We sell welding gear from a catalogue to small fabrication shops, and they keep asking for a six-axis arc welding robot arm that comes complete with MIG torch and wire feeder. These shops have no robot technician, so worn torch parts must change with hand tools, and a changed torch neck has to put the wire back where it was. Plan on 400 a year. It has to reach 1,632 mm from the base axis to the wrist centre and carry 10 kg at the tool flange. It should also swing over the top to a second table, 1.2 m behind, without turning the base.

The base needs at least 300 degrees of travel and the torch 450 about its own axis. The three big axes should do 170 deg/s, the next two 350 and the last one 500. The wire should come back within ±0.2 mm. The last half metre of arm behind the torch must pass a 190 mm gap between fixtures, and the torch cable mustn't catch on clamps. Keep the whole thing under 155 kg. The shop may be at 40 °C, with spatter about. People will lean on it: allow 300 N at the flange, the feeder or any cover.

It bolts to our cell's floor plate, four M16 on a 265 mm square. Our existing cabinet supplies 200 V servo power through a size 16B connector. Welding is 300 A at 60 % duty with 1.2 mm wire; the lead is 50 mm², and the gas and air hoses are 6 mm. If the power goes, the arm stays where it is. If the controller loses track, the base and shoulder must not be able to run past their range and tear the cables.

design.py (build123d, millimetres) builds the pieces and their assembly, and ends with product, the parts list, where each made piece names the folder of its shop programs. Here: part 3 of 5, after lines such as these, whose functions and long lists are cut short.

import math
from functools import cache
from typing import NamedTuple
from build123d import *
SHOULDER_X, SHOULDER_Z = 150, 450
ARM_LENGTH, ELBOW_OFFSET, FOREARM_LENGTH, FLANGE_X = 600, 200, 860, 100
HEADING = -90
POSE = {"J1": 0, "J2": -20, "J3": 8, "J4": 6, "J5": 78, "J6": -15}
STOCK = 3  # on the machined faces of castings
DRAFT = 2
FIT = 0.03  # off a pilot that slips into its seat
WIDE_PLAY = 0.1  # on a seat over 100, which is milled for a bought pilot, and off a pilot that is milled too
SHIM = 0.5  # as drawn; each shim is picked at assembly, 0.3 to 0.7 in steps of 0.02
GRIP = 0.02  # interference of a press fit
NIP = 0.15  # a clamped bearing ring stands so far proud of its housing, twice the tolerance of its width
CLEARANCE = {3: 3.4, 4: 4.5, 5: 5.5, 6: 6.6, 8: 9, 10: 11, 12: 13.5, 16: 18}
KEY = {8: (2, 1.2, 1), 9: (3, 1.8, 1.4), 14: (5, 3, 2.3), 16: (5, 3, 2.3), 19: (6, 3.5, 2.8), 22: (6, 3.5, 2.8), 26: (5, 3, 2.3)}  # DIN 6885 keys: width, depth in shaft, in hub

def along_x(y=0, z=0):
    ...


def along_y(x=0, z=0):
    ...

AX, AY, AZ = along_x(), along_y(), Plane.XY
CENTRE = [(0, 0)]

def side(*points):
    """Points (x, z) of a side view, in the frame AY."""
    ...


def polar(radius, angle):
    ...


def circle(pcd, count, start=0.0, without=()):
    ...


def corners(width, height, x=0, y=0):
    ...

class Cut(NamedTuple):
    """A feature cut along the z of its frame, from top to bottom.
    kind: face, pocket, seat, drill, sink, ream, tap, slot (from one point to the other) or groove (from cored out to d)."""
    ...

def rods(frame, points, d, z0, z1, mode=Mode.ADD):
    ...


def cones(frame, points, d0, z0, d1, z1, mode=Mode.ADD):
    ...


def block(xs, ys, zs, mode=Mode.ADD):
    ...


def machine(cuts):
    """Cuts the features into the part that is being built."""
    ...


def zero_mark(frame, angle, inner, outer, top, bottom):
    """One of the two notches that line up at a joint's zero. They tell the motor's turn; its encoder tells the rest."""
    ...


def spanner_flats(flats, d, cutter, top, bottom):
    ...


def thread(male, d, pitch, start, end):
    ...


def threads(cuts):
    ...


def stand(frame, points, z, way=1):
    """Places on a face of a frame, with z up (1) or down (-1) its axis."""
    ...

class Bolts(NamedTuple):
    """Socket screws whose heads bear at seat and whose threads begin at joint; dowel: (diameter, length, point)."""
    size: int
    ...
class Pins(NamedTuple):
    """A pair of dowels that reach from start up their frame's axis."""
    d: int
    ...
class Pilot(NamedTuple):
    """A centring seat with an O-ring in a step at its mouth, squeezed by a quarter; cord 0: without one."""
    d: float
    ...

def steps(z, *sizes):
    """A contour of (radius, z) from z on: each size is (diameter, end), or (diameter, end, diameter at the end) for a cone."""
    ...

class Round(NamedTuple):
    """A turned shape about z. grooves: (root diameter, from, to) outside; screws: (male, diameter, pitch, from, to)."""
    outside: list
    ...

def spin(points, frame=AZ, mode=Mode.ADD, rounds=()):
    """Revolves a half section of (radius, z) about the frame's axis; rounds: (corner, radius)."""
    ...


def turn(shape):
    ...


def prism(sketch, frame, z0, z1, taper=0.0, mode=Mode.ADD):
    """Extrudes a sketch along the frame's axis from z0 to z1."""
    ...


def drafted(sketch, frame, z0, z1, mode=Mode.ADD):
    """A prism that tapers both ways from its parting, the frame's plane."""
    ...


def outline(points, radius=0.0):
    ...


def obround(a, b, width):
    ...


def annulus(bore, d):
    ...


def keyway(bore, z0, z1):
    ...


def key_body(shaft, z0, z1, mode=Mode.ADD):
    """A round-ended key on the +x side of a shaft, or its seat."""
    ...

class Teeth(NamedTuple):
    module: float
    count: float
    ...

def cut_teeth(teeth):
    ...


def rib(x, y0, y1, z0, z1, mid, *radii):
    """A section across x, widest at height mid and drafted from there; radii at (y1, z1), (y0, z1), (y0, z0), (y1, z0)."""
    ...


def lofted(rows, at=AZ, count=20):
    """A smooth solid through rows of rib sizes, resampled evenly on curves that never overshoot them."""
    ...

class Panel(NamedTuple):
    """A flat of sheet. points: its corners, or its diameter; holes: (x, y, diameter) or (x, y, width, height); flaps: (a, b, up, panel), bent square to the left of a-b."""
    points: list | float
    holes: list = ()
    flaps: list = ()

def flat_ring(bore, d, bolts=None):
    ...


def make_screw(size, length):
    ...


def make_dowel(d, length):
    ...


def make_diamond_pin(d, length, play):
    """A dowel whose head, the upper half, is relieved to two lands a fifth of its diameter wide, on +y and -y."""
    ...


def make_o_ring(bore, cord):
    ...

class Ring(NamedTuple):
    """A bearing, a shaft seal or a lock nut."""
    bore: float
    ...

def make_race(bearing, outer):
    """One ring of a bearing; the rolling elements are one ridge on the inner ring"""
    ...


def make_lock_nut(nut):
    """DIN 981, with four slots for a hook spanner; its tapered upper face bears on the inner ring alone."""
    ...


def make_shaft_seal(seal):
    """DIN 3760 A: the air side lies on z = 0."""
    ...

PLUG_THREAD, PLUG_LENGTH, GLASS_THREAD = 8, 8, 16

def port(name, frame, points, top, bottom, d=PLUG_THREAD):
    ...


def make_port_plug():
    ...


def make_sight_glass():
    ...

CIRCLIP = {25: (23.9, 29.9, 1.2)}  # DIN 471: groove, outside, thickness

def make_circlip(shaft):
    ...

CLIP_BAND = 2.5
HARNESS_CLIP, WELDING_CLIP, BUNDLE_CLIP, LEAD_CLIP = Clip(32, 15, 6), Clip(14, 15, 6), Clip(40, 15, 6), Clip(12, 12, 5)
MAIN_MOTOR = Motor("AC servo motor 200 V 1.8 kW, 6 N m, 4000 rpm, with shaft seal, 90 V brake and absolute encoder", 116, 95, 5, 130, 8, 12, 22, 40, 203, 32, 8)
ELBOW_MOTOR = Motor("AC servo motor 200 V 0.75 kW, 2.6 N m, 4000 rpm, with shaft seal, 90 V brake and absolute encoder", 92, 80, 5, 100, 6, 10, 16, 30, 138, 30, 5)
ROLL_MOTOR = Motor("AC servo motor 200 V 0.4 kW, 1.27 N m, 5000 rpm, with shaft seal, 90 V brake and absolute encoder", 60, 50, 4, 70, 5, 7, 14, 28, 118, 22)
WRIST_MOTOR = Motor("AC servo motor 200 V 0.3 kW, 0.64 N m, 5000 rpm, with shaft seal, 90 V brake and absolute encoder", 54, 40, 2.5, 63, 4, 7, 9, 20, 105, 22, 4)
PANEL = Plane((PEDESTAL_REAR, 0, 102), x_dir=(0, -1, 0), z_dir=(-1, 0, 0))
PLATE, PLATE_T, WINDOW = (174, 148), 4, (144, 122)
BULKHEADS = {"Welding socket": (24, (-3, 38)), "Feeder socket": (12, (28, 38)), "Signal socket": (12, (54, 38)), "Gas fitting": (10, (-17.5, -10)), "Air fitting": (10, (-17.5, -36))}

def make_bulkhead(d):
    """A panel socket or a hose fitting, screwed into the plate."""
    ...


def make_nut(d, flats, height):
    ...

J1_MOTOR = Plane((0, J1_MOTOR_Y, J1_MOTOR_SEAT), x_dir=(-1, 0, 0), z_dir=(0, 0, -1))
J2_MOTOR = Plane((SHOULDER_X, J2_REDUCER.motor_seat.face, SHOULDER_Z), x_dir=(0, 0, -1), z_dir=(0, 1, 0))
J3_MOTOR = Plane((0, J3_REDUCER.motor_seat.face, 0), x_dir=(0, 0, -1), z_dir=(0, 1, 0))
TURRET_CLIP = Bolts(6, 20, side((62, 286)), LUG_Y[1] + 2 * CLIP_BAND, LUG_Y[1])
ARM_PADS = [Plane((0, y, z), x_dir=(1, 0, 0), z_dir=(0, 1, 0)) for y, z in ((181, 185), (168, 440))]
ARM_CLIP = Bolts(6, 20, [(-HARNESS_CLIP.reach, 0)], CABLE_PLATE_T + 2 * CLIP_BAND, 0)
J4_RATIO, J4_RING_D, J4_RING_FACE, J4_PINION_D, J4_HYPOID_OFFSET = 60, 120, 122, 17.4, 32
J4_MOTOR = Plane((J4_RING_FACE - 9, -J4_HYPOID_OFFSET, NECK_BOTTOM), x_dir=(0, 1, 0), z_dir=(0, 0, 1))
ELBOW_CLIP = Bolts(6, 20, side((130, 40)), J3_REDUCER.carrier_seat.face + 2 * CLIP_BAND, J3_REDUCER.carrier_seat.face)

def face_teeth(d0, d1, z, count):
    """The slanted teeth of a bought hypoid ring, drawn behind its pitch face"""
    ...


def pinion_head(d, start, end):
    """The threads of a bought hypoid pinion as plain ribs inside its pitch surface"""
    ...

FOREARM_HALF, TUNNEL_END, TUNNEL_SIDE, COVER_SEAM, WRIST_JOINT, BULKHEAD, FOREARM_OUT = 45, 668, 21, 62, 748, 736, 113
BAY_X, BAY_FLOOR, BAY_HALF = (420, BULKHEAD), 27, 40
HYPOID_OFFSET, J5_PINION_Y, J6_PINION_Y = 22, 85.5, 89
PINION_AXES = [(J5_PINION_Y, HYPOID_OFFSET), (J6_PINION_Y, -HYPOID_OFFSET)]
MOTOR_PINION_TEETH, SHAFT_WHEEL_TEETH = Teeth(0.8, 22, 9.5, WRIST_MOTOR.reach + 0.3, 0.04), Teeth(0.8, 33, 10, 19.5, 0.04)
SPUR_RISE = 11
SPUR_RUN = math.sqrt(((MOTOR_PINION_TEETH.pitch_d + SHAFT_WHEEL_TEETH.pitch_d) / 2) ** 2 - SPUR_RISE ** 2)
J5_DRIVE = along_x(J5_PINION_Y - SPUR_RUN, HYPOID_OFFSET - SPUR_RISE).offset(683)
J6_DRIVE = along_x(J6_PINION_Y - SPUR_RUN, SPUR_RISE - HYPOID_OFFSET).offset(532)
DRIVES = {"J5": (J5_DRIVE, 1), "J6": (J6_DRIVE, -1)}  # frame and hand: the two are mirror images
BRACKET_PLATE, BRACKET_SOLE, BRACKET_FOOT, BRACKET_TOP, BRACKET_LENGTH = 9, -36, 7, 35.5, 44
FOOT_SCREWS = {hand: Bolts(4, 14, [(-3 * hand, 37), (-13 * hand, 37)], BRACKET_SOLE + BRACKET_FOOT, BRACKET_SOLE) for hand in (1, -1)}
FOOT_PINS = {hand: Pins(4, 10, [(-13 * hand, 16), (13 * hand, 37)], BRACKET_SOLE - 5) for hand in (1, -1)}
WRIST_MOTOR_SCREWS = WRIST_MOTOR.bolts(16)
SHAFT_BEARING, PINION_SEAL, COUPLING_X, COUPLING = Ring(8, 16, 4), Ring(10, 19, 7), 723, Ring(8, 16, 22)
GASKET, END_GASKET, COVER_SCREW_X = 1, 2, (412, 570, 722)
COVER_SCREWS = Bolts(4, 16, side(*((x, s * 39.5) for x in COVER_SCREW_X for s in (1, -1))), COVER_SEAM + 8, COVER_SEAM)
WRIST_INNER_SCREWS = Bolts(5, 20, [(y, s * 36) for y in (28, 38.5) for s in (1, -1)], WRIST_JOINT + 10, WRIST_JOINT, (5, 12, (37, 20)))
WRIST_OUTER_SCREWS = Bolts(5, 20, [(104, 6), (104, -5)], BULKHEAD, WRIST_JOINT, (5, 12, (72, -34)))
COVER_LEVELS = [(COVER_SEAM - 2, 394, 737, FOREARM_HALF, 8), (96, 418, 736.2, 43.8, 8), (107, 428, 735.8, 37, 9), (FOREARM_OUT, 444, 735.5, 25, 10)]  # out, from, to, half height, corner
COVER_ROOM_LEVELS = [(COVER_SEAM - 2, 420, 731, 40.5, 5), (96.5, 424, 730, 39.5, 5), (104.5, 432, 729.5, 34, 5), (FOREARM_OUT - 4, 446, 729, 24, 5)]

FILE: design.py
COVER_CUTS = [Cut("joint face", "face", AY, [(565, 0)], (352, 96), COVER_SEAM - 2, COVER_SEAM + GASKET), Cut("end face", "face", AX, [(87, 0)], (58, 96), BULKHEAD + 3, BULKHEAD - END_GASKET),
              Cut("screw scallops", "sink", AY, COVER_SCREWS.points, 12, FOREARM_OUT, COVER_SCREWS.seat), *COVER_SCREWS._replace(joint=COVER_SEAM + GASKET).clear(AY)]
GASKET_HALF = [(397, 37), (404, 44.5), (BULKHEAD, 44.5), (BULKHEAD, 33), (COVER_SCREW_X[2] - 5, 33), (COVER_SCREW_X[2] - 9, BAY_HALF),
               *((COVER_SCREW_X[1] + x, z) for x, z in ((9, BAY_HALF), (4, 34), (-4, 34), (-9, BAY_HALF))), (BAY_X[0], BAY_HALF)]
COVER_GASKET = Panel(GASKET_HALF + side(*GASKET_HALF[::-1]), [(*p, CLEARANCE[4]) for p in COVER_SCREWS.points])
ARCH_OUT, ARCH_IN = [(COVER_SEAM + GASKET, 43), (96, 41), (107, 33), (FOREARM_OUT - 1, 21)], [(COVER_SEAM + GASKET, 33), (96, 31.5), (FOREARM_OUT - 4.2, 16)]
BULKHEAD_GASKET = Panel(ARCH_OUT + side(*ARCH_OUT[::-1], *ARCH_IN) + ARCH_IN[::-1])


def cover_body(levels):
    with BuildPart() as body:
        loft([AY.offset(y).location * outline(corners(b - a, 2 * half, (a + b) / 2, 0), r).face() for y, a, b, half, r in levels], ruled=True)
    return body.part


@cache
def cover_casting():
    with BuildPart() as room:
        add(cover_body(COVER_ROOM_LEVELS))
        cones(AY, COVER_SCREWS.points, 15, COVER_SEAM - 3, 18, FOREARM_OUT, Mode.SUBTRACT)
        split(bisect_by=AX.offset(COVER_SCREWS.points[-1][0] + 1), keep=Keep.BOTTOM)
        prism(outline([(COVER_SEAM - 3, 33), (96, 31.5), (FOREARM_OUT - 4.2, 16), (FOREARM_OUT - 4.2, -16), (96, -31.5), (COVER_SEAM - 3, -33)]), AX, 710, BULKHEAD + 4)
    with BuildPart() as casting:
        add(cover_body(COVER_LEVELS))
        add(room.part, mode=Mode.SUBTRACT)
    return casting.part


def make_forearm_cover():
    with BuildPart() as cover:
        add(cover_casting())
        machine(COVER_CUTS)
    return cover.part


# Each spur pair runs in grease, shut in by its bracket and a gear case, which hold the wheel between two bearings
BRACKET_OUTLINE = {hand: [(x, hand * y) for x, y in ((BRACKET_SOLE, -27), (24, -27), (27, -24), (BRACKET_TOP, 4), (BRACKET_TOP, 17.5), (26, 27), (BRACKET_SOLE, 27))] for hand in (1, -1)}
BRACKET_FOOT_OUTLINE = corners(BRACKET_FOOT, 40, BRACKET_SOLE + BRACKET_FOOT / 2)
SPUR_ANGLE, WHEEL_AT = math.degrees(math.atan2(SPUR_RISE, SPUR_RUN)), [(math.hypot(SPUR_RISE, SPUR_RUN), 0)]
CASE_FRAME = {hand: Plane(Rot(0, 0, hand * SPUR_ANGLE)) for hand in (1, -1)}
CASE_WIDTH, CASE_ROOF, CASE_TOP, PINION_ROOM, SHAFT_SEAL = 32, 20.5, 28, 20, Ring(8, 12, 3)
CASE_SCREWS = Bolts(3, 25, [polar(13, angle) for angle in (75, 180, -75)], CASE_TOP, BRACKET_PLATE)
CASE_PINS = Pins(3, 8, [polar(13, angle) for angle in (128, -128)], BRACKET_PLATE - 4)
WRIST_MOTOR_PILOT = Pilot(WRIST_MOTOR.pilot, 0, 3, 1)
SHAFT_START, SHAFT_KEY = BRACKET_PLATE - SHAFT_BEARING.width, (SHAFT_BEARING.bore, 11, 19)
BRACKET_CUTS = {hand: [
    *WRIST_MOTOR_PILOT.cuts("motor"), Cut("pinion hole", "pocket", AZ, CENTRE, PINION_ROOM, WRIST_MOTOR_PILOT.floor, BRACKET_PLATE + 0.5), *WRIST_MOTOR_SCREWS.tapped(through=BRACKET_PLATE),
    Cut("bearing seat", "seat", frame, WHEEL_AT, SHAFT_BEARING.seat, BRACKET_PLATE, SHAFT_START), Cut("inner ring relief", "sink", frame, WHEEL_AT, 13, SHAFT_START, SHAFT_START - 0.5),
    Cut("case threads", "tap", frame, CASE_SCREWS.points, CASE_SCREWS.size, WRIST_MOTOR_PILOT.floor, BRACKET_PLATE, through=True), CASE_PINS.holes(WRIST_MOTOR_PILOT.floor, BRACKET_PLATE, frame, True),
    *FOOT_SCREWS[hand].clear(AX), FOOT_PINS[hand].holes(BRACKET_SOLE, BRACKET_SOLE + BRACKET_FOOT, AX, True)] for hand, frame in CASE_FRAME.items()}

CASE_CUTS = [Cut("wheel room", "pocket", AZ, WHEEL_AT, SHAFT_WHEEL_TEETH.tip_d + 1, BRACKET_PLATE, CASE_ROOF), Cut("pinion room", "pocket", AZ, CENTRE, PINION_ROOM, BRACKET_PLATE, CASE_TOP - 2),
             Cut("bearing seat", "seat", AZ, WHEEL_AT, SHAFT_BEARING.seat, CASE_ROOF, CASE_ROOF + SHAFT_BEARING.width),
             Cut("seal seat", "seat", AZ, WHEEL_AT, SHAFT_SEAL.d, CASE_TOP, CASE_ROOF + SHAFT_BEARING.width - 0.5), *CASE_SCREWS.clear(), CASE_PINS.holes(BRACKET_PLATE, BRACKET_PLATE + 5)]
MOTOR_PINION = Round(steps(WRIST_MOTOR.shoulder, (15, MOTOR_PINION_TEETH.start), (MOTOR_PINION_TEETH.tip_d, MOTOR_PINION_TEETH.end)),
                     steps(WRIST_MOTOR.shoulder, (WRIST_MOTOR.shaft, MOTOR_PINION_TEETH.end)), edge=0.3)
MOTOR_PINION_SCREW = Bolts(WRIST_MOTOR.end_thread, 12, CENTRE, MOTOR_PINION_TEETH.end + 1, WRIST_MOTOR.reach)
SHAFT_WHEEL = Round(steps(BRACKET_PLATE, (11.2, SHAFT_WHEEL_TEETH.start), (SHAFT_WHEEL_TEETH.tip_d, SHAFT_WHEEL_TEETH.end), (11.2, CASE_ROOF - 0.1)),
                    steps(BRACKET_PLATE, (SHAFT_BEARING.bore - GRIP, CASE_ROOF - 0.1)), edge=0.2)


def shaft_end(drive):
    return COUPLING_X - 0.5 - drive.origin.X


def make_motor_bracket(hand):
    with BuildPart() as bracket:
        prism(outline(BRACKET_OUTLINE[hand]), AZ, 0, BRACKET_PLATE)
        prism(outline(BRACKET_FOOT_OUTLINE), AZ, BRACKET_PLATE, BRACKET_LENGTH)
        machine(BRACKET_CUTS[hand])
    return bracket.part


def make_gear_case():
    with BuildPart() as case:
        prism(obround(*CENTRE, *WHEEL_AT, CASE_WIDTH), AZ, BRACKET_PLATE, CASE_TOP)
        machine(CASE_CUTS)
    return case.part


def make_motor_pinion():
    with BuildPart() as pinion:
        turn(MOTOR_PINION)
        keyway(WRIST_MOTOR.shaft, WRIST_MOTOR.shoulder, MOTOR_PINION_TEETH.end)
        cut_teeth(MOTOR_PINION_TEETH)
    return pinion.part


def make_shaft_wheel():
    with BuildPart() as wheel:
        turn(SHAFT_WHEEL)
        keyway(SHAFT_BEARING.bore, BRACKET_PLATE, CASE_ROOF)
        cut_teeth(SHAFT_WHEEL_TEETH)
    return wheel.part


def make_drive_shaft(drive):
    with BuildPart() as shaft:
        rods(AZ, CENTRE, SHAFT_BEARING.bore, SHAFT_START, shaft_end(drive))
        chamfer(shaft.edges().filter_by(GeomType.CIRCLE), 0.3)
        key_body(*SHAFT_KEY, Mode.SUBTRACT)
    return shaft.part


def make_coupling():
    with BuildPart() as coupling:  # its two hubs and the spider between them are drawn as one
        turn(Round(steps(-COUPLING.width / 2, (COUPLING.d, COUPLING.width / 2)), steps(-COUPLING.width / 2, (COUPLING.bore, COUPLING.width / 2))))
        block((0, COUPLING.d), (-0.5, 0.5), (-COUPLING.width, COUPLING.width), Mode.SUBTRACT)
        rods(AY, [(6, 5.5), (6, -5.5)], 2.5, -4, 4)  # its two clamp screws
    return coupling.part


# ---------------------------------------------------------------- wrist, about the point where J4, J5 and J6 meet
WRIST_D, WRIST_REAR, WRIST_INNER, WRIST_OUTER, GEAR_ROOM_D = 92, WRIST_JOINT - FOREARM_LENGTH, 62, 108, 73
WRIST_FACE = AX.offset(-FOREARM_LENGTH)
WRIST_BEARING, WRIST_SEAL, IDLER_BEARING, PINION_BEARING = Ring(60, 76, 8), Ring(65, 75, 8), Ring(20, 42, 12), Ring(12, 28, 8)
PINION_FLOOR, RING_D, WRIST_PINION_D = -52, 70, 11.4
# A pinion's matched bearings stand back to back on two spacers of one length: the nut clamps the inner rings, the thrust ring the outer ones.
PINION_NUT = Ring(12, 22, 4)
PINION_SEATS = (PINION_FLOOR - PINION_BEARING.width, WRIST_REAR + PINION_NUT.width + 1)
PINION_SPAN = (PINION_SEATS[1] + PINION_BEARING.width, PINION_SEATS[0])
J5_HYPOID, J6_HYPOID = 45, 30
RETAINER_T, RETAINER_PCD = 10, 84
TILT_FACE, TILT_REAR, TILT_CHEEK, BEVEL_FLOOR, PASSAGE = 46, 15, 21, 25, 40
HUB_END = WRIST_INNER + WRIST_BEARING.width
# The idler is located by its bearing in the J5 hub; the other floats in the cover, beyond the ring gear.
IDLER_SEAT, IDLER_SLEEVE, IDLER_NUT, IDLER_NUT_Y, COVER_BEARING = 44, Ring(20, 25, 17), Ring(17, 28, 5), 98, Ring(15, 32, 9)
IDLER_TAIL, COVER_BEARING_Y = IDLER_SEAT + IDLER_BEARING.width + IDLER_SLEEVE.width, IDLER_NUT_Y + IDLER_NUT.width + 0.5
J6_BEARING_X = 60
J6_END = J6_BEARING_X + WRIST_BEARING.width
# The crossed roller bearings are of the close class, 0 to 0.015 of clearance, so their seats are only a light fit (N6), and both rings of each are clamped.
# The retainer clamps the outer ring without touching the housing, and the flange clamps J6's inner ring without touching the spindle's end.
WRIST_SEAT, J5_FACE, J6_FACE = WRIST_BEARING.d - GRIP, WRIST_INNER + NIP, J6_END - NIP
HUB_NIP = 0.03  # the J5 hub's end is ground so far under the measured inner ring: the ring gear clamps that ring and still seats flat on the hub
HUB_FACE = HUB_END - HUB_NIP
RETAINER_HOLES = Bolts(3, 12, circle(RETAINER_PCD, 12, 15), RETAINER_T - 3, 0)
J5_RETAINER_SCREWS = RETAINER_HOLES._replace(seat=WRIST_INNER - RETAINER_HOLES.seat, joint=J5_FACE)
J6_RETAINER_SCREWS = RETAINER_HOLES._replace(length=35, seat=J6_END + RETAINER_HOLES.seat, joint=TILT_FACE)
TILT_SCREWS = Bolts(4, 25, [polar(41.5, 80 + 40 * k) for k in range(6)], TILT_CHEEK + 5, TILT_FACE, (4, 8, (-41.5, 0)))
J5_RING_SCREWS = Bolts(4, 12, circle(44, 8, 22.5), HUB_END + 4.5, HUB_END, (4, 8, (22, 0)))
FLANGE_SCREWS = Bolts(4, 35, circle(52, 8, 22.5), FLANGE_X - 5, J6_END, (4, 12, (26, 0)))
J5_BEARING_PILOT, PINION_PILOT = Pilot(WRIST_SEAT, WRIST_INNER, HUB_END, 1), Pilot(PINION_BEARING.d, WRIST_REAR, PINION_FLOOR, 1.5)
IDLER_SEAL = Ring(25, 35, 7)  # between the hypoid gears' oil and the mitre gears' grease
IDLER_SHIM = (20.1, 28, SHIM)  # DIN 988 20 x 28
WRIST_COVER_PILOT = Pilot(GEAR_ROOM_D, WRIST_OUTER, HUB_END + 3, 1.5)
WRIST_COVER_TOP, WRIST_COVER_SPIGOT = WRIST_OUTER + 8, GEAR_ROOM_D - WIDE_PLAY
WRIST_COVER_SCREWS = Bolts(4, 12, [*(polar(41.5, s * a) for a in (20, 65, 110) for s in (1, -1)), (-49, 8), (-49, -8)], WRIST_OUTER + 5, WRIST_OUTER)
WRIST_PORTS = port("oil ports", AY, side((28, 0), (12, -26), (-26, -4)), WRIST_COVER_TOP, WRIST_OUTER - 3)
WRIST_GLASS = port("sight glass thread", AY, side((-4, 26)), WRIST_COVER_TOP, WRIST_OUTER - 3, GLASS_THREAD)
WRIST_ROWS = [(WRIST_REAR + 4, 52, FOREARM_OUT - 1), (-90, 54, FOREARM_OUT - 1), (-60, 61, WRIST_OUTER + 2), (-12, 61, WRIST_OUTER + 2)]  # along, inner and outer face
WRIST_CUTS = [
    Cut("forearm face", "face", AX, [(67, 0)], (100, 100), WRIST_REAR - STOCK, WRIST_REAR),
    Cut("pinion ways", "drill", AX, PINION_AXES, 20, WRIST_REAR, -12),
    *(cut._replace(points=PINION_AXES) for cut in PINION_PILOT.cuts("pinion bearing", AX, 20)),
    *WRIST_INNER_SCREWS.clear(WRIST_FACE, 3), *WRIST_OUTER_SCREWS.tapped(WRIST_FACE),
    Cut("retainer face", "pocket", AY, CENTRE, WRIST_D + 6, WRIST_INNER - STOCK, J5_FACE, 62),
    *J5_BEARING_PILOT.cuts("J5 bearing", AY, 62),
    Cut("shoulder bore", "pocket", AY, CENTRE, 71, HUB_END, HUB_END + 4, 62), *J5_RETAINER_SCREWS.tapped(AY),
    Cut("cover face", "pocket", AY, [(0, 0)], (118, 112, 10), WRIST_OUTER + STOCK + 1, WRIST_OUTER),
    *WRIST_COVER_PILOT.cuts("cover", AY, 62), *WRIST_COVER_SCREWS.tapped(AY)]


@cache
def wrist_skin():
    with BuildPart() as flange:
        extrude(Face(rib(WRIST_REAR - STOCK, TUNNEL_SIDE, FOREARM_OUT, -FOREARM_HALF - 1, FOREARM_HALF + 1, 0, 20, 5, 5, 20)), 16, dir=(1, 0, 0))
        drafted(outline(corners(15, 100, WRIST_REAR - STOCK + 7.5, 67)), AZ, -50, 50, Mode.INTERSECT)
    with BuildPart() as skin:
        add(lofted([(x, inner, outer, -FOREARM_HALF, FOREARM_HALF, 0, r, 6, 6, r) for (x, inner, outer), r in zip(WRIST_ROWS, (20, 20, 16, 5))], count=8))
        add(flange.part)
        rods(AY, CENTRE, WRIST_D + 2, WRIST_INNER - STOCK, WRIST_OUTER + STOCK)
        with BuildSketch(mode=Mode.PRIVATE) as sweep_in:
            with BuildLine():
                ThreePointArc((WRIST_REAR + 10, TUNNEL_SIDE + 3), (-84, 48), (-54, 63))
                Polyline((-54, 63), (-54, 70), (WRIST_REAR + 4, 70), (WRIST_REAR + 4, TUNNEL_SIDE + 3), (WRIST_REAR + 10, TUNNEL_SIDE + 3))
            make_face()
        drafted(sweep_in.sketch, AZ, -26, 26)
    return skin.part


@cache
def wrist_room():
    with BuildPart() as room:
        rods(AY, CENTRE, 64, WRIST_INNER - STOCK, WRIST_OUTER + STOCK)
    return room.part


def make_wrist_housing():
    with BuildPart() as housing:
        add(wrist_skin())
        add(wrist_room(), mode=Mode.SUBTRACT)
        machine(WRIST_CUTS)
    return housing.part


WRIST_COVER_CUTS = [Cut("outer face", "face", AY, [(-5, 0)], 112, WRIST_COVER_TOP + 2, WRIST_COVER_TOP), Cut("pilot end", "face", AY, CENTRE, 84, WRIST_OUTER - 5, WRIST_OUTER - 3),
                    Cut("bearing seat", "seat", AY, CENTRE, COVER_BEARING.d, WRIST_OUTER - 3, COVER_BEARING_Y + COVER_BEARING.width + 0.5), *WRIST_COVER_SCREWS.clear(AY, 3), WRIST_PORTS, WRIST_GLASS]


@cache
def wrist_cover_casting():
    r = WRIST_D / 2 + 1
    with BuildPart() as casting:
        with BuildSketch(mode=Mode.PRIVATE) as rim:
            with BuildLine():
                ThreePointArc(polar(r, 120), (r, 0), polar(r, -120))
                Polyline(polar(r, -120), (-57, -16), (-57, 16), polar(r, 120))
            make_face()
        prism(rim.sketch, AY, WRIST_OUTER - 2, WRIST_COVER_TOP + 2, 3 * DRAFT)
        cones(AY, CENTRE, GEAR_ROOM_D + 5, WRIST_OUTER - 2, GEAR_ROOM_D + 4, WRIST_OUTER - 5)
    return casting.part


def make_wrist_cover():
    r = WRIST_COVER_SPIGOT / 2
    with BuildPart() as cover:
        add(wrist_cover_casting())
        spin([(r, WRIST_OUTER - 6), (70, WRIST_OUTER - 6), (70, WRIST_OUTER), (r, WRIST_OUTER)], AY, Mode.SUBTRACT)
        machine(WRIST_COVER_CUTS)
    return cover.part


RETAINER = Round(steps(0, (WRIST_D, RETAINER_T)), steps(0, (70, RETAINER_T - WRIST_SEAL.width - 0.3), (WRIST_SEAL.d, RETAINER_T)), edge=0.3)
RETAINER_CUTS = [*RETAINER_HOLES.clear(sunk=3), zero_mark(AZ, 0, WRIST_SEAL.d / 2 + 2.5, WRIST_D / 2 + 1, RETAINER_T, RETAINER_T - 2)]
J5_HUB = Round(steps(TILT_FACE - 3, (GEAR_ROOM_D - FIT, TILT_FACE), (WRIST_D, TILT_FACE + 5), (WRIST_SEAL.bore, WRIST_INNER), (WRIST_BEARING.journal, HUB_FACE)),
               steps(TILT_FACE - 3, (IDLER_BEARING.seat, IDLER_SEAT + IDLER_BEARING.width), (IDLER_SEAL.d, HUB_FACE)))
J5_HUB_CUTS = [cut._replace(through=True) for cut in TILT_SCREWS.tapped(through=5)] + [*J5_RING_SCREWS.tapped(), zero_mark(AZ, 0, WRIST_D / 2 - 0.5, WRIST_D / 2 + 2, TILT_FACE, TILT_FACE + 5.5)]
J5_MESH_SHIM = flat_ring(IDLER_SEAL.d + 0.4, WRIST_SEAL.bore, J5_RING_SCREWS)
PINION_SPACER, PINION_THRUST_RING = (Round(steps(a, (PINION_BEARING.d - 0.1, b)), steps(a, (PINION_NUT.d + 1.5, b)), edge=0.2) for a, b in (PINION_SPAN, (WRIST_REAR, PINION_SEATS[1])))  # faced to fit
PINION_SLEEVE = Round(steps(PINION_SPAN[0], (16.5, PINION_SPAN[1])), steps(PINION_SPAN[0], (PINION_BEARING.bore + 0.1, PINION_SPAN[1])), edge=0.2)
J6_UNIT_SHIM = flat_ring(GEAR_ROOM_D + 0.4, WRIST_D - 0.4, RETAINER_HOLES)  # sets the depth of the spindle's mitre gear
J6_HOUSING = Round(steps(TILT_FACE - 3, (GEAR_ROOM_D - FIT, TILT_FACE + SHIM), (WRIST_D, J6_FACE)), steps(TILT_FACE - 3, (69, J6_BEARING_X), (WRIST_SEAT, J6_FACE)))
J6_PORT = port("grease port", along_y(0, 53.5), CENTRE, WRIST_D / 2 - 2, 33.5)
J6_HOUSING_CUTS = [*J6_RETAINER_SCREWS._replace(seat=J6_FACE).clear(), Cut("plug recess", "sink", J6_PORT.frame, CENTRE, 13, WRIST_D / 2, J6_PORT.top), J6_PORT]
FLANGE_PILOT = 44
TOOL_PCD = 54
TOOL_SCREWS = Bolts(4, 30, circle(TOOL_PCD, 4), FLANGE_X + 22, FLANGE_X)
TOOL_PINS = Pins(4, 10, circle(TOOL_PCD, 4, 45)[:2], FLANGE_X - 6)  # the tool fits one way only
FLANGE = Round(steps(J6_END - 3, (FLANGE_PILOT - FIT, J6_END), (WRIST_SEAL.bore, FLANGE_X)), steps(J6_END - 3, (PASSAGE, FLANGE_X)))
FLANGE_CUTS = [*FLANGE_SCREWS.clear(sunk=5), *TOOL_SCREWS.tapped(), TOOL_PINS.holes(FLANGE_X, TOOL_PINS.start - 1),
               zero_mark(AX, 90, J6_END + RETAINER_T + 2, FLANGE_X - 8, WRIST_SEAL.bore / 2, WRIST_SEAL.bore / 2 - 0.5)]
TUBE_D, TUBE_END = 43, 20
WRIST_RING = Round(steps(TUBE_END - 2, (47 + 3 * GRIP, BEVEL_FLOOR)), steps(TUBE_END - 2, (PASSAGE, TUBE_END - 0.5), (TUBE_D + 0.1, BEVEL_FLOOR)), edge=0.3)  # cable guard and gap seal for the grease, shut in by the J6 spindle
TILT_CUTS = [
    Cut("hub face", "face", AY, [(2, 0)], (104, 100), TILT_FACE + STOCK, TILT_FACE),
    Cut("idler room", "seat", AY, CENTRE, GEAR_ROOM_D, TILT_FACE, BEVEL_FLOOR), *TILT_SCREWS.clear(AY, 5),
    Cut("J6 face", "face", AX, CENTRE, (100, 100), TILT_FACE + STOCK, TILT_FACE),
    Cut("bevel room", "seat", AX, CENTRE, GEAR_ROOM_D, TILT_FACE, BEVEL_FLOOR, 32),
    Cut("wrist ring seat", "seat", AX, CENTRE, 47, BEVEL_FLOOR, TUBE_END - 2, 32),
    Cut("passage", "pocket", AX, CENTRE, PASSAGE + 1, TUBE_END - 2, TILT_REAR - 1, 32), *J6_RETAINER_SCREWS.tapped(AX)]


def make_bearing_retainer():
    with BuildPart() as retainer:
        turn(RETAINER)
        machine(RETAINER_CUTS)
    return retainer.part


def make_j5_hub():
    with BuildPart() as hub:
        turn(J5_HUB)
        machine(J5_HUB_CUTS)
    return hub.part


def make_spacer(shape):
    with BuildPart() as spacer:
        turn(shape)
    return spacer.part


PINION_THREAD = (WRIST_REAR - 1, PINION_SEATS[1] + 0.5)
WRIST_PINION = Round(steps(COUPLING_X + 0.5 - FOREARM_LENGTH, (COUPLING.bore, WRIST_REAR - 11), (PINION_SEAL.bore, PINION_THREAD[0]), (PINION_NUT.bore, PINION_THREAD[1]),
                           (PINION_BEARING.journal, PINION_FLOOR), (16, -40), (11, -34)) + pinion_head(WRIST_PINION_D, -33, -13), screws=[(True, PINION_NUT.bore, 1, *PINION_THREAD)])


@cache
def make_wrist_pinion():
    with BuildPart() as pinion:
        turn(WRIST_PINION)
    return pinion.part


def make_j5_ring():
    face = J5_PINION_Y - 6
    with BuildPart() as ring:
        turn(Round(steps(HUB_END - 2, (IDLER_SEAL.d - FIT, HUB_END + SHIM), (WRIST_SEAL.bore, HUB_END + 4), (RING_D, face)), steps(HUB_END - 2, (29.5, HUB_END + 2.5), (34, J5_RING_SCREWS.seat), (52, face))))
        face_teeth(52, RING_D, face, J5_HYPOID)
        machine(J5_RING_SCREWS.clear())
    return ring.part


IDLER_KEY = (19, IDLER_TAIL + 1, IDLER_TAIL + 23)  # the ring gear is shrunk on over it


def make_j6_ring():
    face = J6_PINION_Y + 6
    with BuildPart() as ring:
        turn(Round(steps(IDLER_TAIL + SHIM, (32, 84), (38, face + 2), (RING_D, face + 7)), steps(IDLER_TAIL + SHIM, (IDLER_KEY[0], IDLER_NUT_Y), (IDLER_NUT.d + 5, face + 7))))
        spin([(26, face), (RING_D / 2, face), (RING_D / 2, face + 3), (26, face + 3)])
        face_teeth(52, RING_D, face, 2 * J6_HYPOID)
        keyway(IDLER_KEY[0], IDLER_TAIL, IDLER_NUT_Y + 1)
    return ring.part


# The mitre gears are finish-milled in gear steel that is bought hardened to 45 HRC, so that no quench follows; a gear shop would case-harden and lap them
# Their flanks bear 630 MPa at the rated torque. They are shimmed to 0.06 of play: 6 minutes of arc, 0.1 at the wire.
# Their z runs from the apex of their cones
BEVEL_MODULE, BEVEL_COUNT, BEVEL_TOE, BEVEL_BACK, BEVEL_D = 3, 22, 26.5, 37, 70
BEVEL_FORM = Teeth(BEVEL_MODULE, BEVEL_COUNT * math.sqrt(2), backlash=0.03)  # the spur gear of the back cone
BEVEL_CONE = BEVEL_FORM.pitch_d / 2
BEVEL_TIP = (BEVEL_CONE + BEVEL_MODULE) / (BEVEL_CONE - BEVEL_MODULE)
BEVEL_HEAD = [(2 * BEVEL_TOE * BEVEL_TIP, BEVEL_D / 2 / BEVEL_TIP, BEVEL_D), (BEVEL_D, BEVEL_BACK)]
BEVEL_SPAN = (0.7, 1.22)  # of the cone distance, over which a gap is cut
IDLER_RELIEF = (IDLER_NUT_Y - 0.6, IDLER_NUT_Y + 1)
IDLER_BEVEL = Round(steps(BEVEL_TOE, *BEVEL_HEAD, (27, IDLER_SEAT - SHIM), (IDLER_BEARING.journal, IDLER_TAIL + 0.2), (IDLER_KEY[0] + GRIP, IDLER_RELIEF[0]),
                          (IDLER_NUT.bore, COVER_BEARING_Y), (COVER_BEARING.journal, COVER_BEARING_Y + COVER_BEARING.width)),
                    grooves=[(IDLER_NUT.bore - 1.4, *IDLER_RELIEF)], screws=[(True, IDLER_NUT.bore, 1, COVER_BEARING_Y, IDLER_RELIEF[1])])
J6_SPINDLE = Round(steps(TUBE_END, (TUBE_D, BEVEL_TOE), *BEVEL_HEAD, (64, J6_BEARING_X), (WRIST_BEARING.journal, J6_FACE)), steps(TUBE_END, (PASSAGE, J6_END - 3.5), (FLANGE_PILOT, J6_FACE)), edge=0.3)
J6_SPINDLE_CUTS = FLANGE_SCREWS._replace(joint=J6_FACE).tapped()


def bevel_flank(count=5):
    """One side of a tooth gap on the back cone, from the root to past the tip."""
    (foot, _), _, (top, _) = BEVEL_FORM.flank()
    radii = [BEVEL_FORM.root_d / 2, *(foot + (top + 0.5 - foot) * k / count for k in range(count + 1))]
    points = []
    for r in radii:
        x, y = polar(r / math.sqrt(2), (180 / BEVEL_FORM.count - BEVEL_FORM.half(r)) * math.sqrt(2))
        z = (2 * BEVEL_CONE - r) / math.sqrt(2)
        points.append(Vector(x, y, z) * (BEVEL_CONE * math.sqrt(2) / (x + z)))
    return points


def cut_bevel_teeth():
    ends = []
    for f in BEVEL_SPAN:
        left = [p * f for p in bevel_flank()]
        right = [Vector(p.X, -p.Y, p.Z) for p in left]
        ends.append(Wire([Edge.make_line(right[0], left[0]), Edge.make_line(*left[:2]), Edge.make_spline(left[1:]),
                          Edge.make_line(left[-1], right[-1]), Edge.make_spline(right[:0:-1]), Edge.make_line(right[1], right[0])]))
    gap = Solid.make_loft(ends, ruled=True)
    add([Rot(0, 0, k * 360 / BEVEL_COUNT) * gap for k in range(BEVEL_COUNT)], mode=Mode.SUBTRACT)


def make_idler_bevel():
    with BuildPart() as idler:
        turn(IDLER_BEVEL)
        key_body(*IDLER_KEY, Mode.SUBTRACT)
        cut_bevel_teeth()
    return idler.part


def make_j6_spindle():
    with BuildPart() as spindle:
        turn(J6_SPINDLE)
        machine(J6_SPINDLE_CUTS)
        cut_bevel_teeth()
    return spindle.part


@cache
def tilt_skin():
    r, out = WRIST_D / 2 + 1, TILT_FACE + STOCK
    flank = r / math.cos(math.radians(DRAFT / 2)) + out * math.tan(math.radians(DRAFT / 2))
    with BuildPart() as barrel:
        with BuildSketch(AX.offset(TILT_REAR - 1)):
            with BuildLine():
                ThreePointArc(polar(r, 90 + DRAFT / 2), (-r, 0), polar(r, -90 - DRAFT / 2))
                Polyline(polar(r, -90 - DRAFT / 2), (out, -flank), (out, flank), polar(r, 90 + DRAFT / 2))
            make_face()
        extrude(amount=out - TILT_REAR + 1, dir=(1, 0, 0))
        split(bisect_by=Plane((TILT_REAR, 0, 0), z_dir=(*polar(1, DRAFT / 2), 0)))
        fillet(barrel.faces().sort_by(Axis.X)[0].edges().sort_by(Axis.Y)[:-1], 5)
    with BuildPart() as skin:
        spin([(0, TILT_CHEEK), (r - 1, TILT_CHEEK), (r - 0.5, out), (0, out)], AY, rounds=[(1, 4)])
        add(barrel.part)
    return skin.part


@cache
def tilt_room():
    with BuildPart() as room:
        rods(AX, CENTRE, 34, TILT_REAR - 1, TILT_FACE)
        for frame in (AX, AY):
            cones(frame, CENTRE, GEAR_ROOM_D - 8, BEVEL_FLOOR + STOCK, GEAR_ROOM_D - 6, TILT_FACE + STOCK)
    return room.part


def make_tilt_housing():
    with BuildPart() as housing:
        add(tilt_skin())
        add(tilt_room(), mode=Mode.SUBTRACT)
        machine(TILT_CUTS)
    return housing.part


def make_j6_housing():
    with BuildPart() as housing:
        turn(J6_HOUSING)
        machine(J6_HOUSING_CUTS)
    return housing.part


def make_flange():
    with BuildPart() as flange:
        turn(FLANGE)
        machine(FLANGE_CUTS)
    return flange.part


def make_wrist_ring():
    with BuildPart() as ring:
        turn(WRIST_RING)
    return ring.part


# ---------------------------------------------------------------- MIG torch
TORCH_D, BODY_X, COLLAR_X, NUT_X, SOCKET_SEAT, SOCKET_END = 66, 108, 140, 156, 166, 206
SWIVEL_BEARING, SWIVEL_X = Ring(30, 42, 7), BODY_X + 2
NECK_D, NECK_WALL, NECK_START, NECK_RUNS, NECK_RADIUS, NECK_ANGLE = 14, 2.5, 184, (38, 50), 50, 30
NOZZLE_SEAT, NOZZLE_END, HOLDER_LENGTH = -14, 42, 18
INSULATOR = Round(steps(FLANGE_X - 2, (PASSAGE - 0.1, FLANGE_X), (TORCH_D, BODY_X), (SWIVEL_BEARING.d - 0.1, SWIVEL_X)), steps(FLANGE_X - 2, (36.5, SWIVEL_X)), edge=0.3)
# No metal joins torch body and flange: each screw stands in an insulating bush, and each side has dowels of its own, which end inside the insulator.
BUSH_SEAT, BODY_PINS = TOOL_SCREWS.seat - 2, TOOL_PINS._replace(points=circle(TOOL_PCD, 4, 45)[2:], start=BODY_X - 4)
SCREW_BUSH = Round(steps(-15, (6, 0), (9, 2)), steps(-15, (4.2, 2)), edge=0.2)
BUSH_HOLES = Cut("bush holes", "drill", AZ, TOOL_SCREWS.points, 6.2, BUSH_SEAT, BODY_X, through=True)
INSULATOR_CUTS = [BUSH_HOLES._replace(top=FLANGE_X), TOOL_PINS.holes(FLANGE_X, FLANGE_X + 5), BODY_PINS.holes(BODY_X, BODY_X - 5)]
BODY_BORE, SWIVEL_END, NECK_TAIL, SOCKET_TAIL = 38, 126.5, 126, 146
COLLAR_SCREWS = Bolts(4, 20, circle(54, 4, 30), NUT_X - 4.5, COLLAR_X, (4, 12, polar(27, 60)))
NECK_KEY = (26, SOCKET_TAIL + 2, SOCKET_SEAT - 2)  # the neck goes back in one position
TORCH_BODY = Round(steps(BODY_X, (TORCH_D, COLLAR_X)), steps(BODY_X, (SWIVEL_BEARING.seat, SWIVEL_X + SWIVEL_BEARING.width), (BODY_BORE, COLLAR_X)))
TORCH_BODY_CUTS = [Cut("bush seats", "sink", AZ, TOOL_SCREWS.points, 9.2, COLLAR_X, BUSH_SEAT), BUSH_HOLES, BODY_PINS.holes(BODY_X, BODY_PINS.start + BODY_PINS.length + 1), *COLLAR_SCREWS.tapped()]
SWIVEL_SLEEVE = Round(steps(FLANGE_X - 14, (27, SWIVEL_X - 1), (SWIVEL_BEARING.bore + 4 * GRIP, SWIVEL_X + SWIVEL_BEARING.width), (33, SWIVEL_END)), steps(FLANGE_X - 14, (22, SWIVEL_END)),
                      grooves=[(25.4, FLANGE_X - x, FLANGE_X - x + 2) for x in (11, 6)])  # the conduit's ribs catch in the grooves
TORCH_COLLAR = Round(steps(SWIVEL_END + 0.5, (BODY_BORE - FIT, COLLAR_X), (TORCH_D - 1, NUT_X), (42, SOCKET_SEAT)), steps(SWIVEL_END + 0.5, (NECK_KEY[0], SOCKET_SEAT)),
                     grooves=[(39.6, NUT_X, NUT_X + 3)], screws=[(True, 42, 1.5, SOCKET_SEAT, NUT_X + 3)])
TORCH_COLLAR_CUTS = [*COLLAR_SCREWS.clear(sunk=NUT_X - COLLAR_SCREWS.seat),
                     Cut("keyway", "slot", AZ, [(NECK_KEY[0] / 2 + r, 0) for r in (-4, 2.3)], KEY[NECK_KEY[0]][0], SOCKET_SEAT, SOCKET_TAIL + 1)]
NECK_NUT = Round(steps(NUT_X + 0.5, (60, SOCKET_SEAT + 2), (60, SOCKET_SEAT + 6, 52)), steps(NUT_X + 0.5, (42, SOCKET_SEAT + 3), (31, SOCKET_SEAT + 6)), screws=[(False, 42, 1.5, NUT_X + 0.5, SOCKET_SEAT + 0.5)])
NUT_FLATS = spanner_flats(55, 60, 10, SOCKET_SEAT + 6, SOCKET_SEAT - 4)
# Only the copper tube is live. The sleeve, and the jacket with its socket, are threaded on while it is straight, then bent with it and swaged.
INSULATION_D, JACKET_D, JACKET_END, TAIL_THREAD = 15, 17, NOZZLE_SEAT - 3, 15
NECK_SOCKET = Round(steps(SOCKET_TAIL, (NECK_KEY[0] - FIT, SOCKET_SEAT), (36, SOCKET_SEAT + 3), (30, SOCKET_SEAT + 16), (26, SOCKET_SEAT + 28), (26, SOCKET_END, 20)),
                    steps(SOCKET_TAIL, (INSULATION_D + 0.1, NECK_START), (JACKET_D + 0.1, SOCKET_END)))
LINER_D, LINER_START, CABLE_END_X = 4, NECK_TAIL - 8, (104, NECK_TAIL + TAIL_THREAD - 1)
CABLE_END = Round(steps(CABLE_END_X[0], (17, 116), (19, CABLE_END_X[1])), steps(CABLE_END_X[0], (2, LINER_START), (LINER_D + 0.1, NECK_TAIL), (NECK_D, CABLE_END_X[1])),
                  edge=0.2, screws=[(False, NECK_D, 1, CABLE_END_X[1], NECK_TAIL)])
NOZZLE_INSERT = Round(steps(NOZZLE_SEAT, (17, 2)), steps(NOZZLE_SEAT, (NECK_D, 0), (12.3, 2)), edge=0.1, screws=[(False, NECK_D, 1, NOZZLE_SEAT, 0)])
NOZZLE = Round(steps(NOZZLE_SEAT - 1, (19, NOZZLE_END - 14), (19, NOZZLE_END, 17)), steps(NOZZLE_SEAT - 1, (16, NOZZLE_SEAT), (17, 2), (15, NOZZLE_END)), edge=0.2)  # its rim is rolled over the insulator
NOZZLE_THREAD = 2 - NOZZLE_SEAT
TIP_HOLDER = Round(steps(-12, (10, 0), (12, HOLDER_LENGTH)), steps(-12, (5, HOLDER_LENGTH - 8), (6, HOLDER_LENGTH)), edge=0.3, drilled=True,
                   grooves=[(8.4, -2, 0)], screws=[(True, 10, 1, -12, -2), (False, 6, 1, HOLDER_LENGTH, HOLDER_LENGTH - 8)])
GAS_HOLES = [Cut("gas holes", "drill", frame, CENTRE, 2, 6, -6, through=True) for frame in (along_x(0, 4), along_y(0, 4))]
HOLDER_FLATS = spanner_flats(10, 12, 6, HOLDER_LENGTH, HOLDER_LENGTH - 7)
NECK_TIP = Pos(0, -NECK_RADIUS, NECK_START + NECK_RUNS[0]) * Rot(NECK_ANGLE, 0, 0) * Pos(0, NECK_RADIUS, NECK_RUNS[1])
NECK_THREAD = Cut("tip holder thread", "tap", Plane(NECK_TIP), CENTRE, 10, 0, -15, pitch=1, through=True)
NECK_THREADS = [*threads([NECK_THREAD]), thread(True, NECK_D, 1, NECK_TIP.position, (NECK_TIP * Pos(0, 0, -NOZZLE_THREAD)).position),
                thread(True, NECK_D, 1, (0, 0, NECK_TAIL), (0, 0, NECK_TAIL + TAIL_THREAD))]


def make_flange_insulator():
    with BuildPart() as insulator:
        turn(INSULATOR)
        machine(INSULATOR_CUTS)
    return insulator.part


def make_torch_body():
    with BuildPart() as body:
        turn(TORCH_BODY)
        machine(TORCH_BODY_CUTS)
    return body.part


def make_swivel_sleeve():
    with BuildPart() as sleeve:
        turn(SWIVEL_SLEEVE)
    return sleeve.part


def make_torch_collar():
    with BuildPart() as collar:
        turn(TORCH_COLLAR)
        machine(TORCH_COLLAR_CUTS)
    return collar.part


def make_neck_nut():
    with BuildPart() as nut:
        turn(NECK_NUT)
        machine(NUT_FLATS)
    return nut.part


def make_neck_socket():
    with BuildPart() as socket:
        turn(NECK_SOCKET)
        key_body(*NECK_KEY, Mode.SUBTRACT)
    return socket.part


def swan_neck(d, bore, start, end):
    """A tube along the neck's line, from start on the J6 axis to end past the neck's tip."""
    tube, bend = annulus(bore, d), NECK_START + NECK_RUNS[0]
    prism(tube, AZ, start, bend)
    revolve(Pos(0, 0, bend) * tube.face(), Axis((0, -NECK_RADIUS, bend), (1, 0, 0)), NECK_ANGLE)
    prism(tube, Plane(NECK_TIP), -NECK_RUNS[1], end)


def make_torch_neck():
    with BuildPart() as neck:
        swan_neck(NECK_D, NECK_D - 2 * NECK_WALL, NECK_TAIL, 0)
        machine([NECK_THREAD])
    return neck.part


def make_neck_insulation():
    with BuildPart() as sleeve:
        swan_neck(INSULATION_D, NECK_D, NECK_TAIL + TAIL_THREAD, NOZZLE_SEAT)
    return sleeve.part


def make_neck_jacket():
    with BuildPart() as jacket:
        swan_neck(JACKET_D, INSULATION_D, NECK_START, JACKET_END)
    return jacket.part


def make_neck_liner():
    with BuildPart() as liner:  # a close-wound coil, drawn as a tube
        swan_neck(LINER_D, 1.6, LINER_START, HOLDER_LENGTH - 6)
    return liner.part

def make_torch_cable_end():
    with BuildPart() as fitting:
        turn(CABLE_END)
        rods(AZ, circle(6.8, 4), 2, CABLE_END_X[0], NECK_TAIL, Mode.SUBTRACT)  # gas ways
        with BuildSketch(Plane.XY.offset(CABLE_END_X[1] - 1)):
            RegularPolygon(10.5, 6, major_radius=False)
            Circle(9, mode=Mode.SUBTRACT)
        extrude(amount=-10)
    return fitting.part


def make_tip_holder():
    with BuildPart() as holder:
        turn(TIP_HOLDER)
        machine(GAS_HOLES + HOLDER_FLATS)
    return holder.part


def make_contact_tip():
    with BuildPart() as tip:  # M6 x 28
        turn(Round(steps(-6, (6, 0), (8, 14), (8, 22, 5)), steps(-6, (1.3, 22)), edge=0.3))
    return tip.part


def make_nozzle_insert():
    with BuildPart() as insert:
        turn(NOZZLE_INSERT)
    return insert.part


def make_gas_nozzle():
    with BuildPart() as nozzle:
        turn(NOZZLE)
    return nozzle.part


# ---------------------------------------------------------------- the links in their pose
LINK = {"base": Rot(0, 0, HEADING)}
LINK["turret"] = LINK["base"] * Rot(0, 0, POSE["J1"])
LINK["lower arm"] = LINK["turret"] * Pos(SHOULDER_X, 0, SHOULDER_Z) * Rot(0, POSE["J2"], 0)
LINK["elbow"] = LINK["lower arm"] * Pos(0, 0, ARM_LENGTH) * Rot(0, POSE["J3"], 0)
LINK["forearm"] = LINK["elbow"] * Pos(0, 0, ELBOW_OFFSET) * Rot(POSE["J4"], 0, 0)
LINK["wrist"] = LINK["forearm"] * Pos(FOREARM_LENGTH, 0, 0) * Rot(0, POSE["J5"], 0)
LINK["flange"] = LINK["wrist"] * Rot(POSE["J6"], 0, 0)
HERE, J5_AXIS = [Location()], along_y(FOREARM_LENGTH, 0)
PINIONS = [along_x(*p).offset(FOREARM_LENGTH) for p in PINION_AXES]
MOTORS = {  # its link, the place of its case, and that of its rotor, with a tooth toward the wheel
    "J1": (MAIN_MOTOR, "turret", J1_MOTOR.location, J1_MOTOR.location * Rot(0, 0, 90)),
    "J2": (MAIN_MOTOR, "turret", J2_MOTOR.location, J2_MOTOR.location),
    "J3": (ELBOW_MOTOR, "elbow", J3_MOTOR.location, J3_MOTOR.location),
    "J4": (ROLL_MOTOR, "elbow", J4_MOTOR.location, J4_MOTOR.location),
    "J5": (WRIST_MOTOR, "forearm", J5_DRIVE.location * Rot(0, 0, -90), J5_DRIVE.location * Rot(0, 0, SPUR_ANGLE)),
    "J6": (WRIST_MOTOR, "forearm", J6_DRIVE.location * Rot(0, 0, 90), J6_DRIVE.location * Rot(0, 0, -SPUR_ANGLE))}
PLUG_TURN = {"J1": {"power": 0, "encoder": 70, "brake": -90}, "J2": {"power": 0, "encoder": -70, "brake": -90}, "J3": {"power": 0, "encoder": 60, "brake": 90},
             "J4": {"power": -90, "encoder": -90}, "J5": {"power": 152, "encoder": 100}, "J6": {"power": -152, "encoder": -120}}
for axis, (motor, link, case_at, rotor_at) in MOTORS.items():
    LINK[f"{axis} rotor"] = LINK[link] * rotor_at
for axis, (drive, s) in DRIVES.items():
    LINK[f"{axis} shaft"] = LINK["forearm"] * drive.location * Pos(SPUR_RUN, s * SPUR_RISE) * Rot(0, 0, 180 + s * SPUR_ANGLE + 180 / SHAFT_WHEEL_TEETH.count)
LINK["centre gear"], LINK["swivel"] = LINK["turret"], LINK["flange"] * AX.location
LINK["idler"] = LINK["wrist"] * AY.location * Rot(0, 0, 180 / BEVEL_COUNT - POSE["J6"])
TORCH, TIP = [AX.location], [AX.location * NECK_TIP]
CLIPS = [(link, screw.places(frame)[0] * Pos(0, 0, -2 * CLIP_BAND) * Rot(0, 0, angle))
         for link, screw, frame, angle in (("turret", TURRET_CLIP, AY, 0), *(("lower arm", ARM_CLIP, pad, -90) for pad in ARM_PADS), ("elbow", ELBOW_CLIP, AY, 180))]
CLIP_STACK = {HARNESS_CLIP: Location(), WELDING_CLIP: Pos(0, 0, CLIP_BAND) * Rot(0, 0, 180)}  # two clips under each screw
GEAR_CASES = [Plane(drive.location * CASE_FRAME[hand].location) for drive, hand in DRIVES.values()]

# ---------------------------------------------------------------- the list of pieces, filled as the copies are placed
PIECES, COPIES = {}, {}
YELLOW, RED, BLACK, STEEL = "#ffd900 paint", "#e8140f paint", "black paint", "ground steel"
# The A356 castings are heat-treated to T6 at the foundry, before any cut.
A356, ALLOY, GEAR_STEEL, SHEET_STEEL, BRASS = "aluminium A356", "aluminium 6061-T6", "case-hardening steel 16MnCr5", "steel DC01", "brass C360"
SHIM_STEEL, MITRE_STEEL = "stainless spring steel 301", "wear steel 450 HB"
J1_REDUCER = "hollow cycloidal reducer with main bearings and oil seal, size 50C, 32.54 to 1, 490 N m"
J4_PAIR, J5_PAIR, J6_PAIR = (f"hypoid reducer gear set, lapped pair, {n} to 1, ring {d}" for n, d in ((J4_RATIO, J4_RING_D), (J5_HYPOID, RING_D), (J6_HYPOID, RING_D)))
GAS_NOZZLE = "screw-on MIG gas nozzle M14x1, bore 15, with glass-mica insulator for 500 C"
FEEDER = "robot wire feeder with gas valve and torch socket, four rolls, 42 V 100 W, wire 0.8 to 1.2"


def put(name, body, shape, places, entry):
    PIECES[name] = entry
    for at in places:
        COPIES[f"{name}-{sum(copy.rpartition('-')[0] == name for copy in COPIES) + 1}"] = (body, LINK[body] * at)
    return [LINK[body] * at * shape for at in places]


def made(name, body, shape, places, material, finish, tapped=()):
    entry = {"folder": name.lower().replace(" ", "_"), "material": material, "finish": finish}
    return put(name, body, shape, places, entry | ({"threads": tapped} if tapped else {}))


def bought(name, body, shape, places, what, finish, material, grams, tapped=()):
    entry = {"bought": what, "finish": finish, "material": material, "grams": round(grams, 1)}
    return put(name, body, shape, places, entry | ({"threads": tapped} if tapped else {}))


def steel_part(name, body, shape, places, what, tapped=(), finish="zinc steel", material="steel"):
    return bought(name, body, shape, places, what, finish, material, shape.volume * 0.00785, tapped)


def hard_part(name, body, shape, places, what, tapped=()):
    return steel_part(name, body, shape, places, what, tapped, STEEL, "hardened steel")


def circlip(name, body, shaft, places):
    return steel_part(name, body, make_circlip(shaft), places, f"shaft circlip DIN 471 {shaft} x {CIRCLIP[shaft][2]}", finish="blackened spring steel", material="spring steel")


def screws(name, body, bolts, *frames):
    places = [at for frame in frames or [AZ] for at in bolts.places(frame)]
    return put(name, body, make_screw(bolts.size, bolts.length), places, {"bought": f"ISO4762 M{bolts.size}x{bolts.length}", "finish": "blackened steel"})


def dowel(name, body, bolts, frame=AZ):
    d, length, _ = bolts.dowel
    return put(name, body, make_dowel(d, length), bolts.pin_place(frame), {"bought": f"ISO2338 {d}x{length}"})


def diamond_pin(name, body, pins, way, play, *frames):
    """The pin at the second point, which only clocks a piece that is located at the first: its lands stand square to the line between the two.
    Its head looks up (1) or down (-1) the frame's axis."""
    d, length, ((u, v), (x, y)), start = pins
    places = [at * Pos(0, 0, -length / 2) * Rot(0, 0, way * math.degrees(math.atan2(y - v, x - u))) for frame in frames or [AZ] for at in stand(frame, [(x, y)], start + length / 2, way)]
    return hard_part(name, body, make_diamond_pin(d, length, play), places, f"hardened and ground diamond dowel pin {d} x {length}, shank {d + GRIP:g}, head {d - play:g}")


def dowels(name, body, pins, *frames):
    places = [at for frame in frames for at in stand(frame, pins.points, pins.start)]
    return put(name, body, make_dowel(pins.d, pins.length), places, {"bought": f"ISO2338 {pins.d}x{pins.length}"})


def bearing_nut(name, body, nut, pitch, places):
    return steel_part(name, body, make_lock_nut(nut), places, f"self-locking bearing nut M{nut.bore}x{pitch}, sizes of DIN 981", [thread(False, nut.bore, pitch, (0, 0, 0), (0, 0, nut.width))])


def o_ring(name, body, pilot, *frames):
    bore, places = round(pilot.d), [at for frame in frames or [AZ] for at in pilot.ring_place(frame)]
    return put(name, body, make_o_ring(bore, pilot.cord), places, {"bought": f"ORING {bore}x{pilot.cord:g}", "material": "rubber NBR"})


def race(name, body, bearing, places, kind="ball"):
    return hard_part(name, body, make_race(bearing, name.endswith("outer ring")), places, "{} bearing {:g} x {:g} x {:g}".format(kind, *bearing))


def seal(name, body, size, places):
    shape = make_shaft_seal(size)
    return bought(name, body, shape, places, "radial lip seal {:g} x {:g} x {:g}, NBR".format(*size), "black rubber", "rubber NBR", shape.volume * 0.004)


def port_plugs(name, body, places):
    return steel_part(name, body, make_port_plug(), places, "screw plug DIN 908 M8x1 with bonded seal", [thread(True, PLUG_THREAD, 1, (0, 0, 0), (0, 0, -PLUG_LENGTH))], "blackened steel")


def sight_glass(body, places):
    return bought("Sight glass", body, make_sight_glass(), places, "oil sight glass M16x1.5", "#3a2a1a plastic", "PA6", 8, [thread(True, GLASS_THREAD, 1.5, (0, 0, 0), (0, 0, -PLUG_LENGTH))])


def bulkhead(name, what, finish, grams):
    d, at = BULKHEADS[name]
    return bought(name, "base", make_bulkhead(d), stand(PANEL, [at], PLATE_T), what, finish, "brass", grams, [thread(True, d, 1, (0, 0, 0), (0, 0, -12))])


def lock_nuts(name, d):
    places = stand(PANEL, [at for size, at in BULKHEADS.values() if size == d], 0, -1)
    return steel_part(name, "base", make_nut(d, d + 3, 4), places, f"panel lock nut M{d}x1", [thread(False, d, 1, (0, 0, 0), (0, 0, 4))], "nickel")
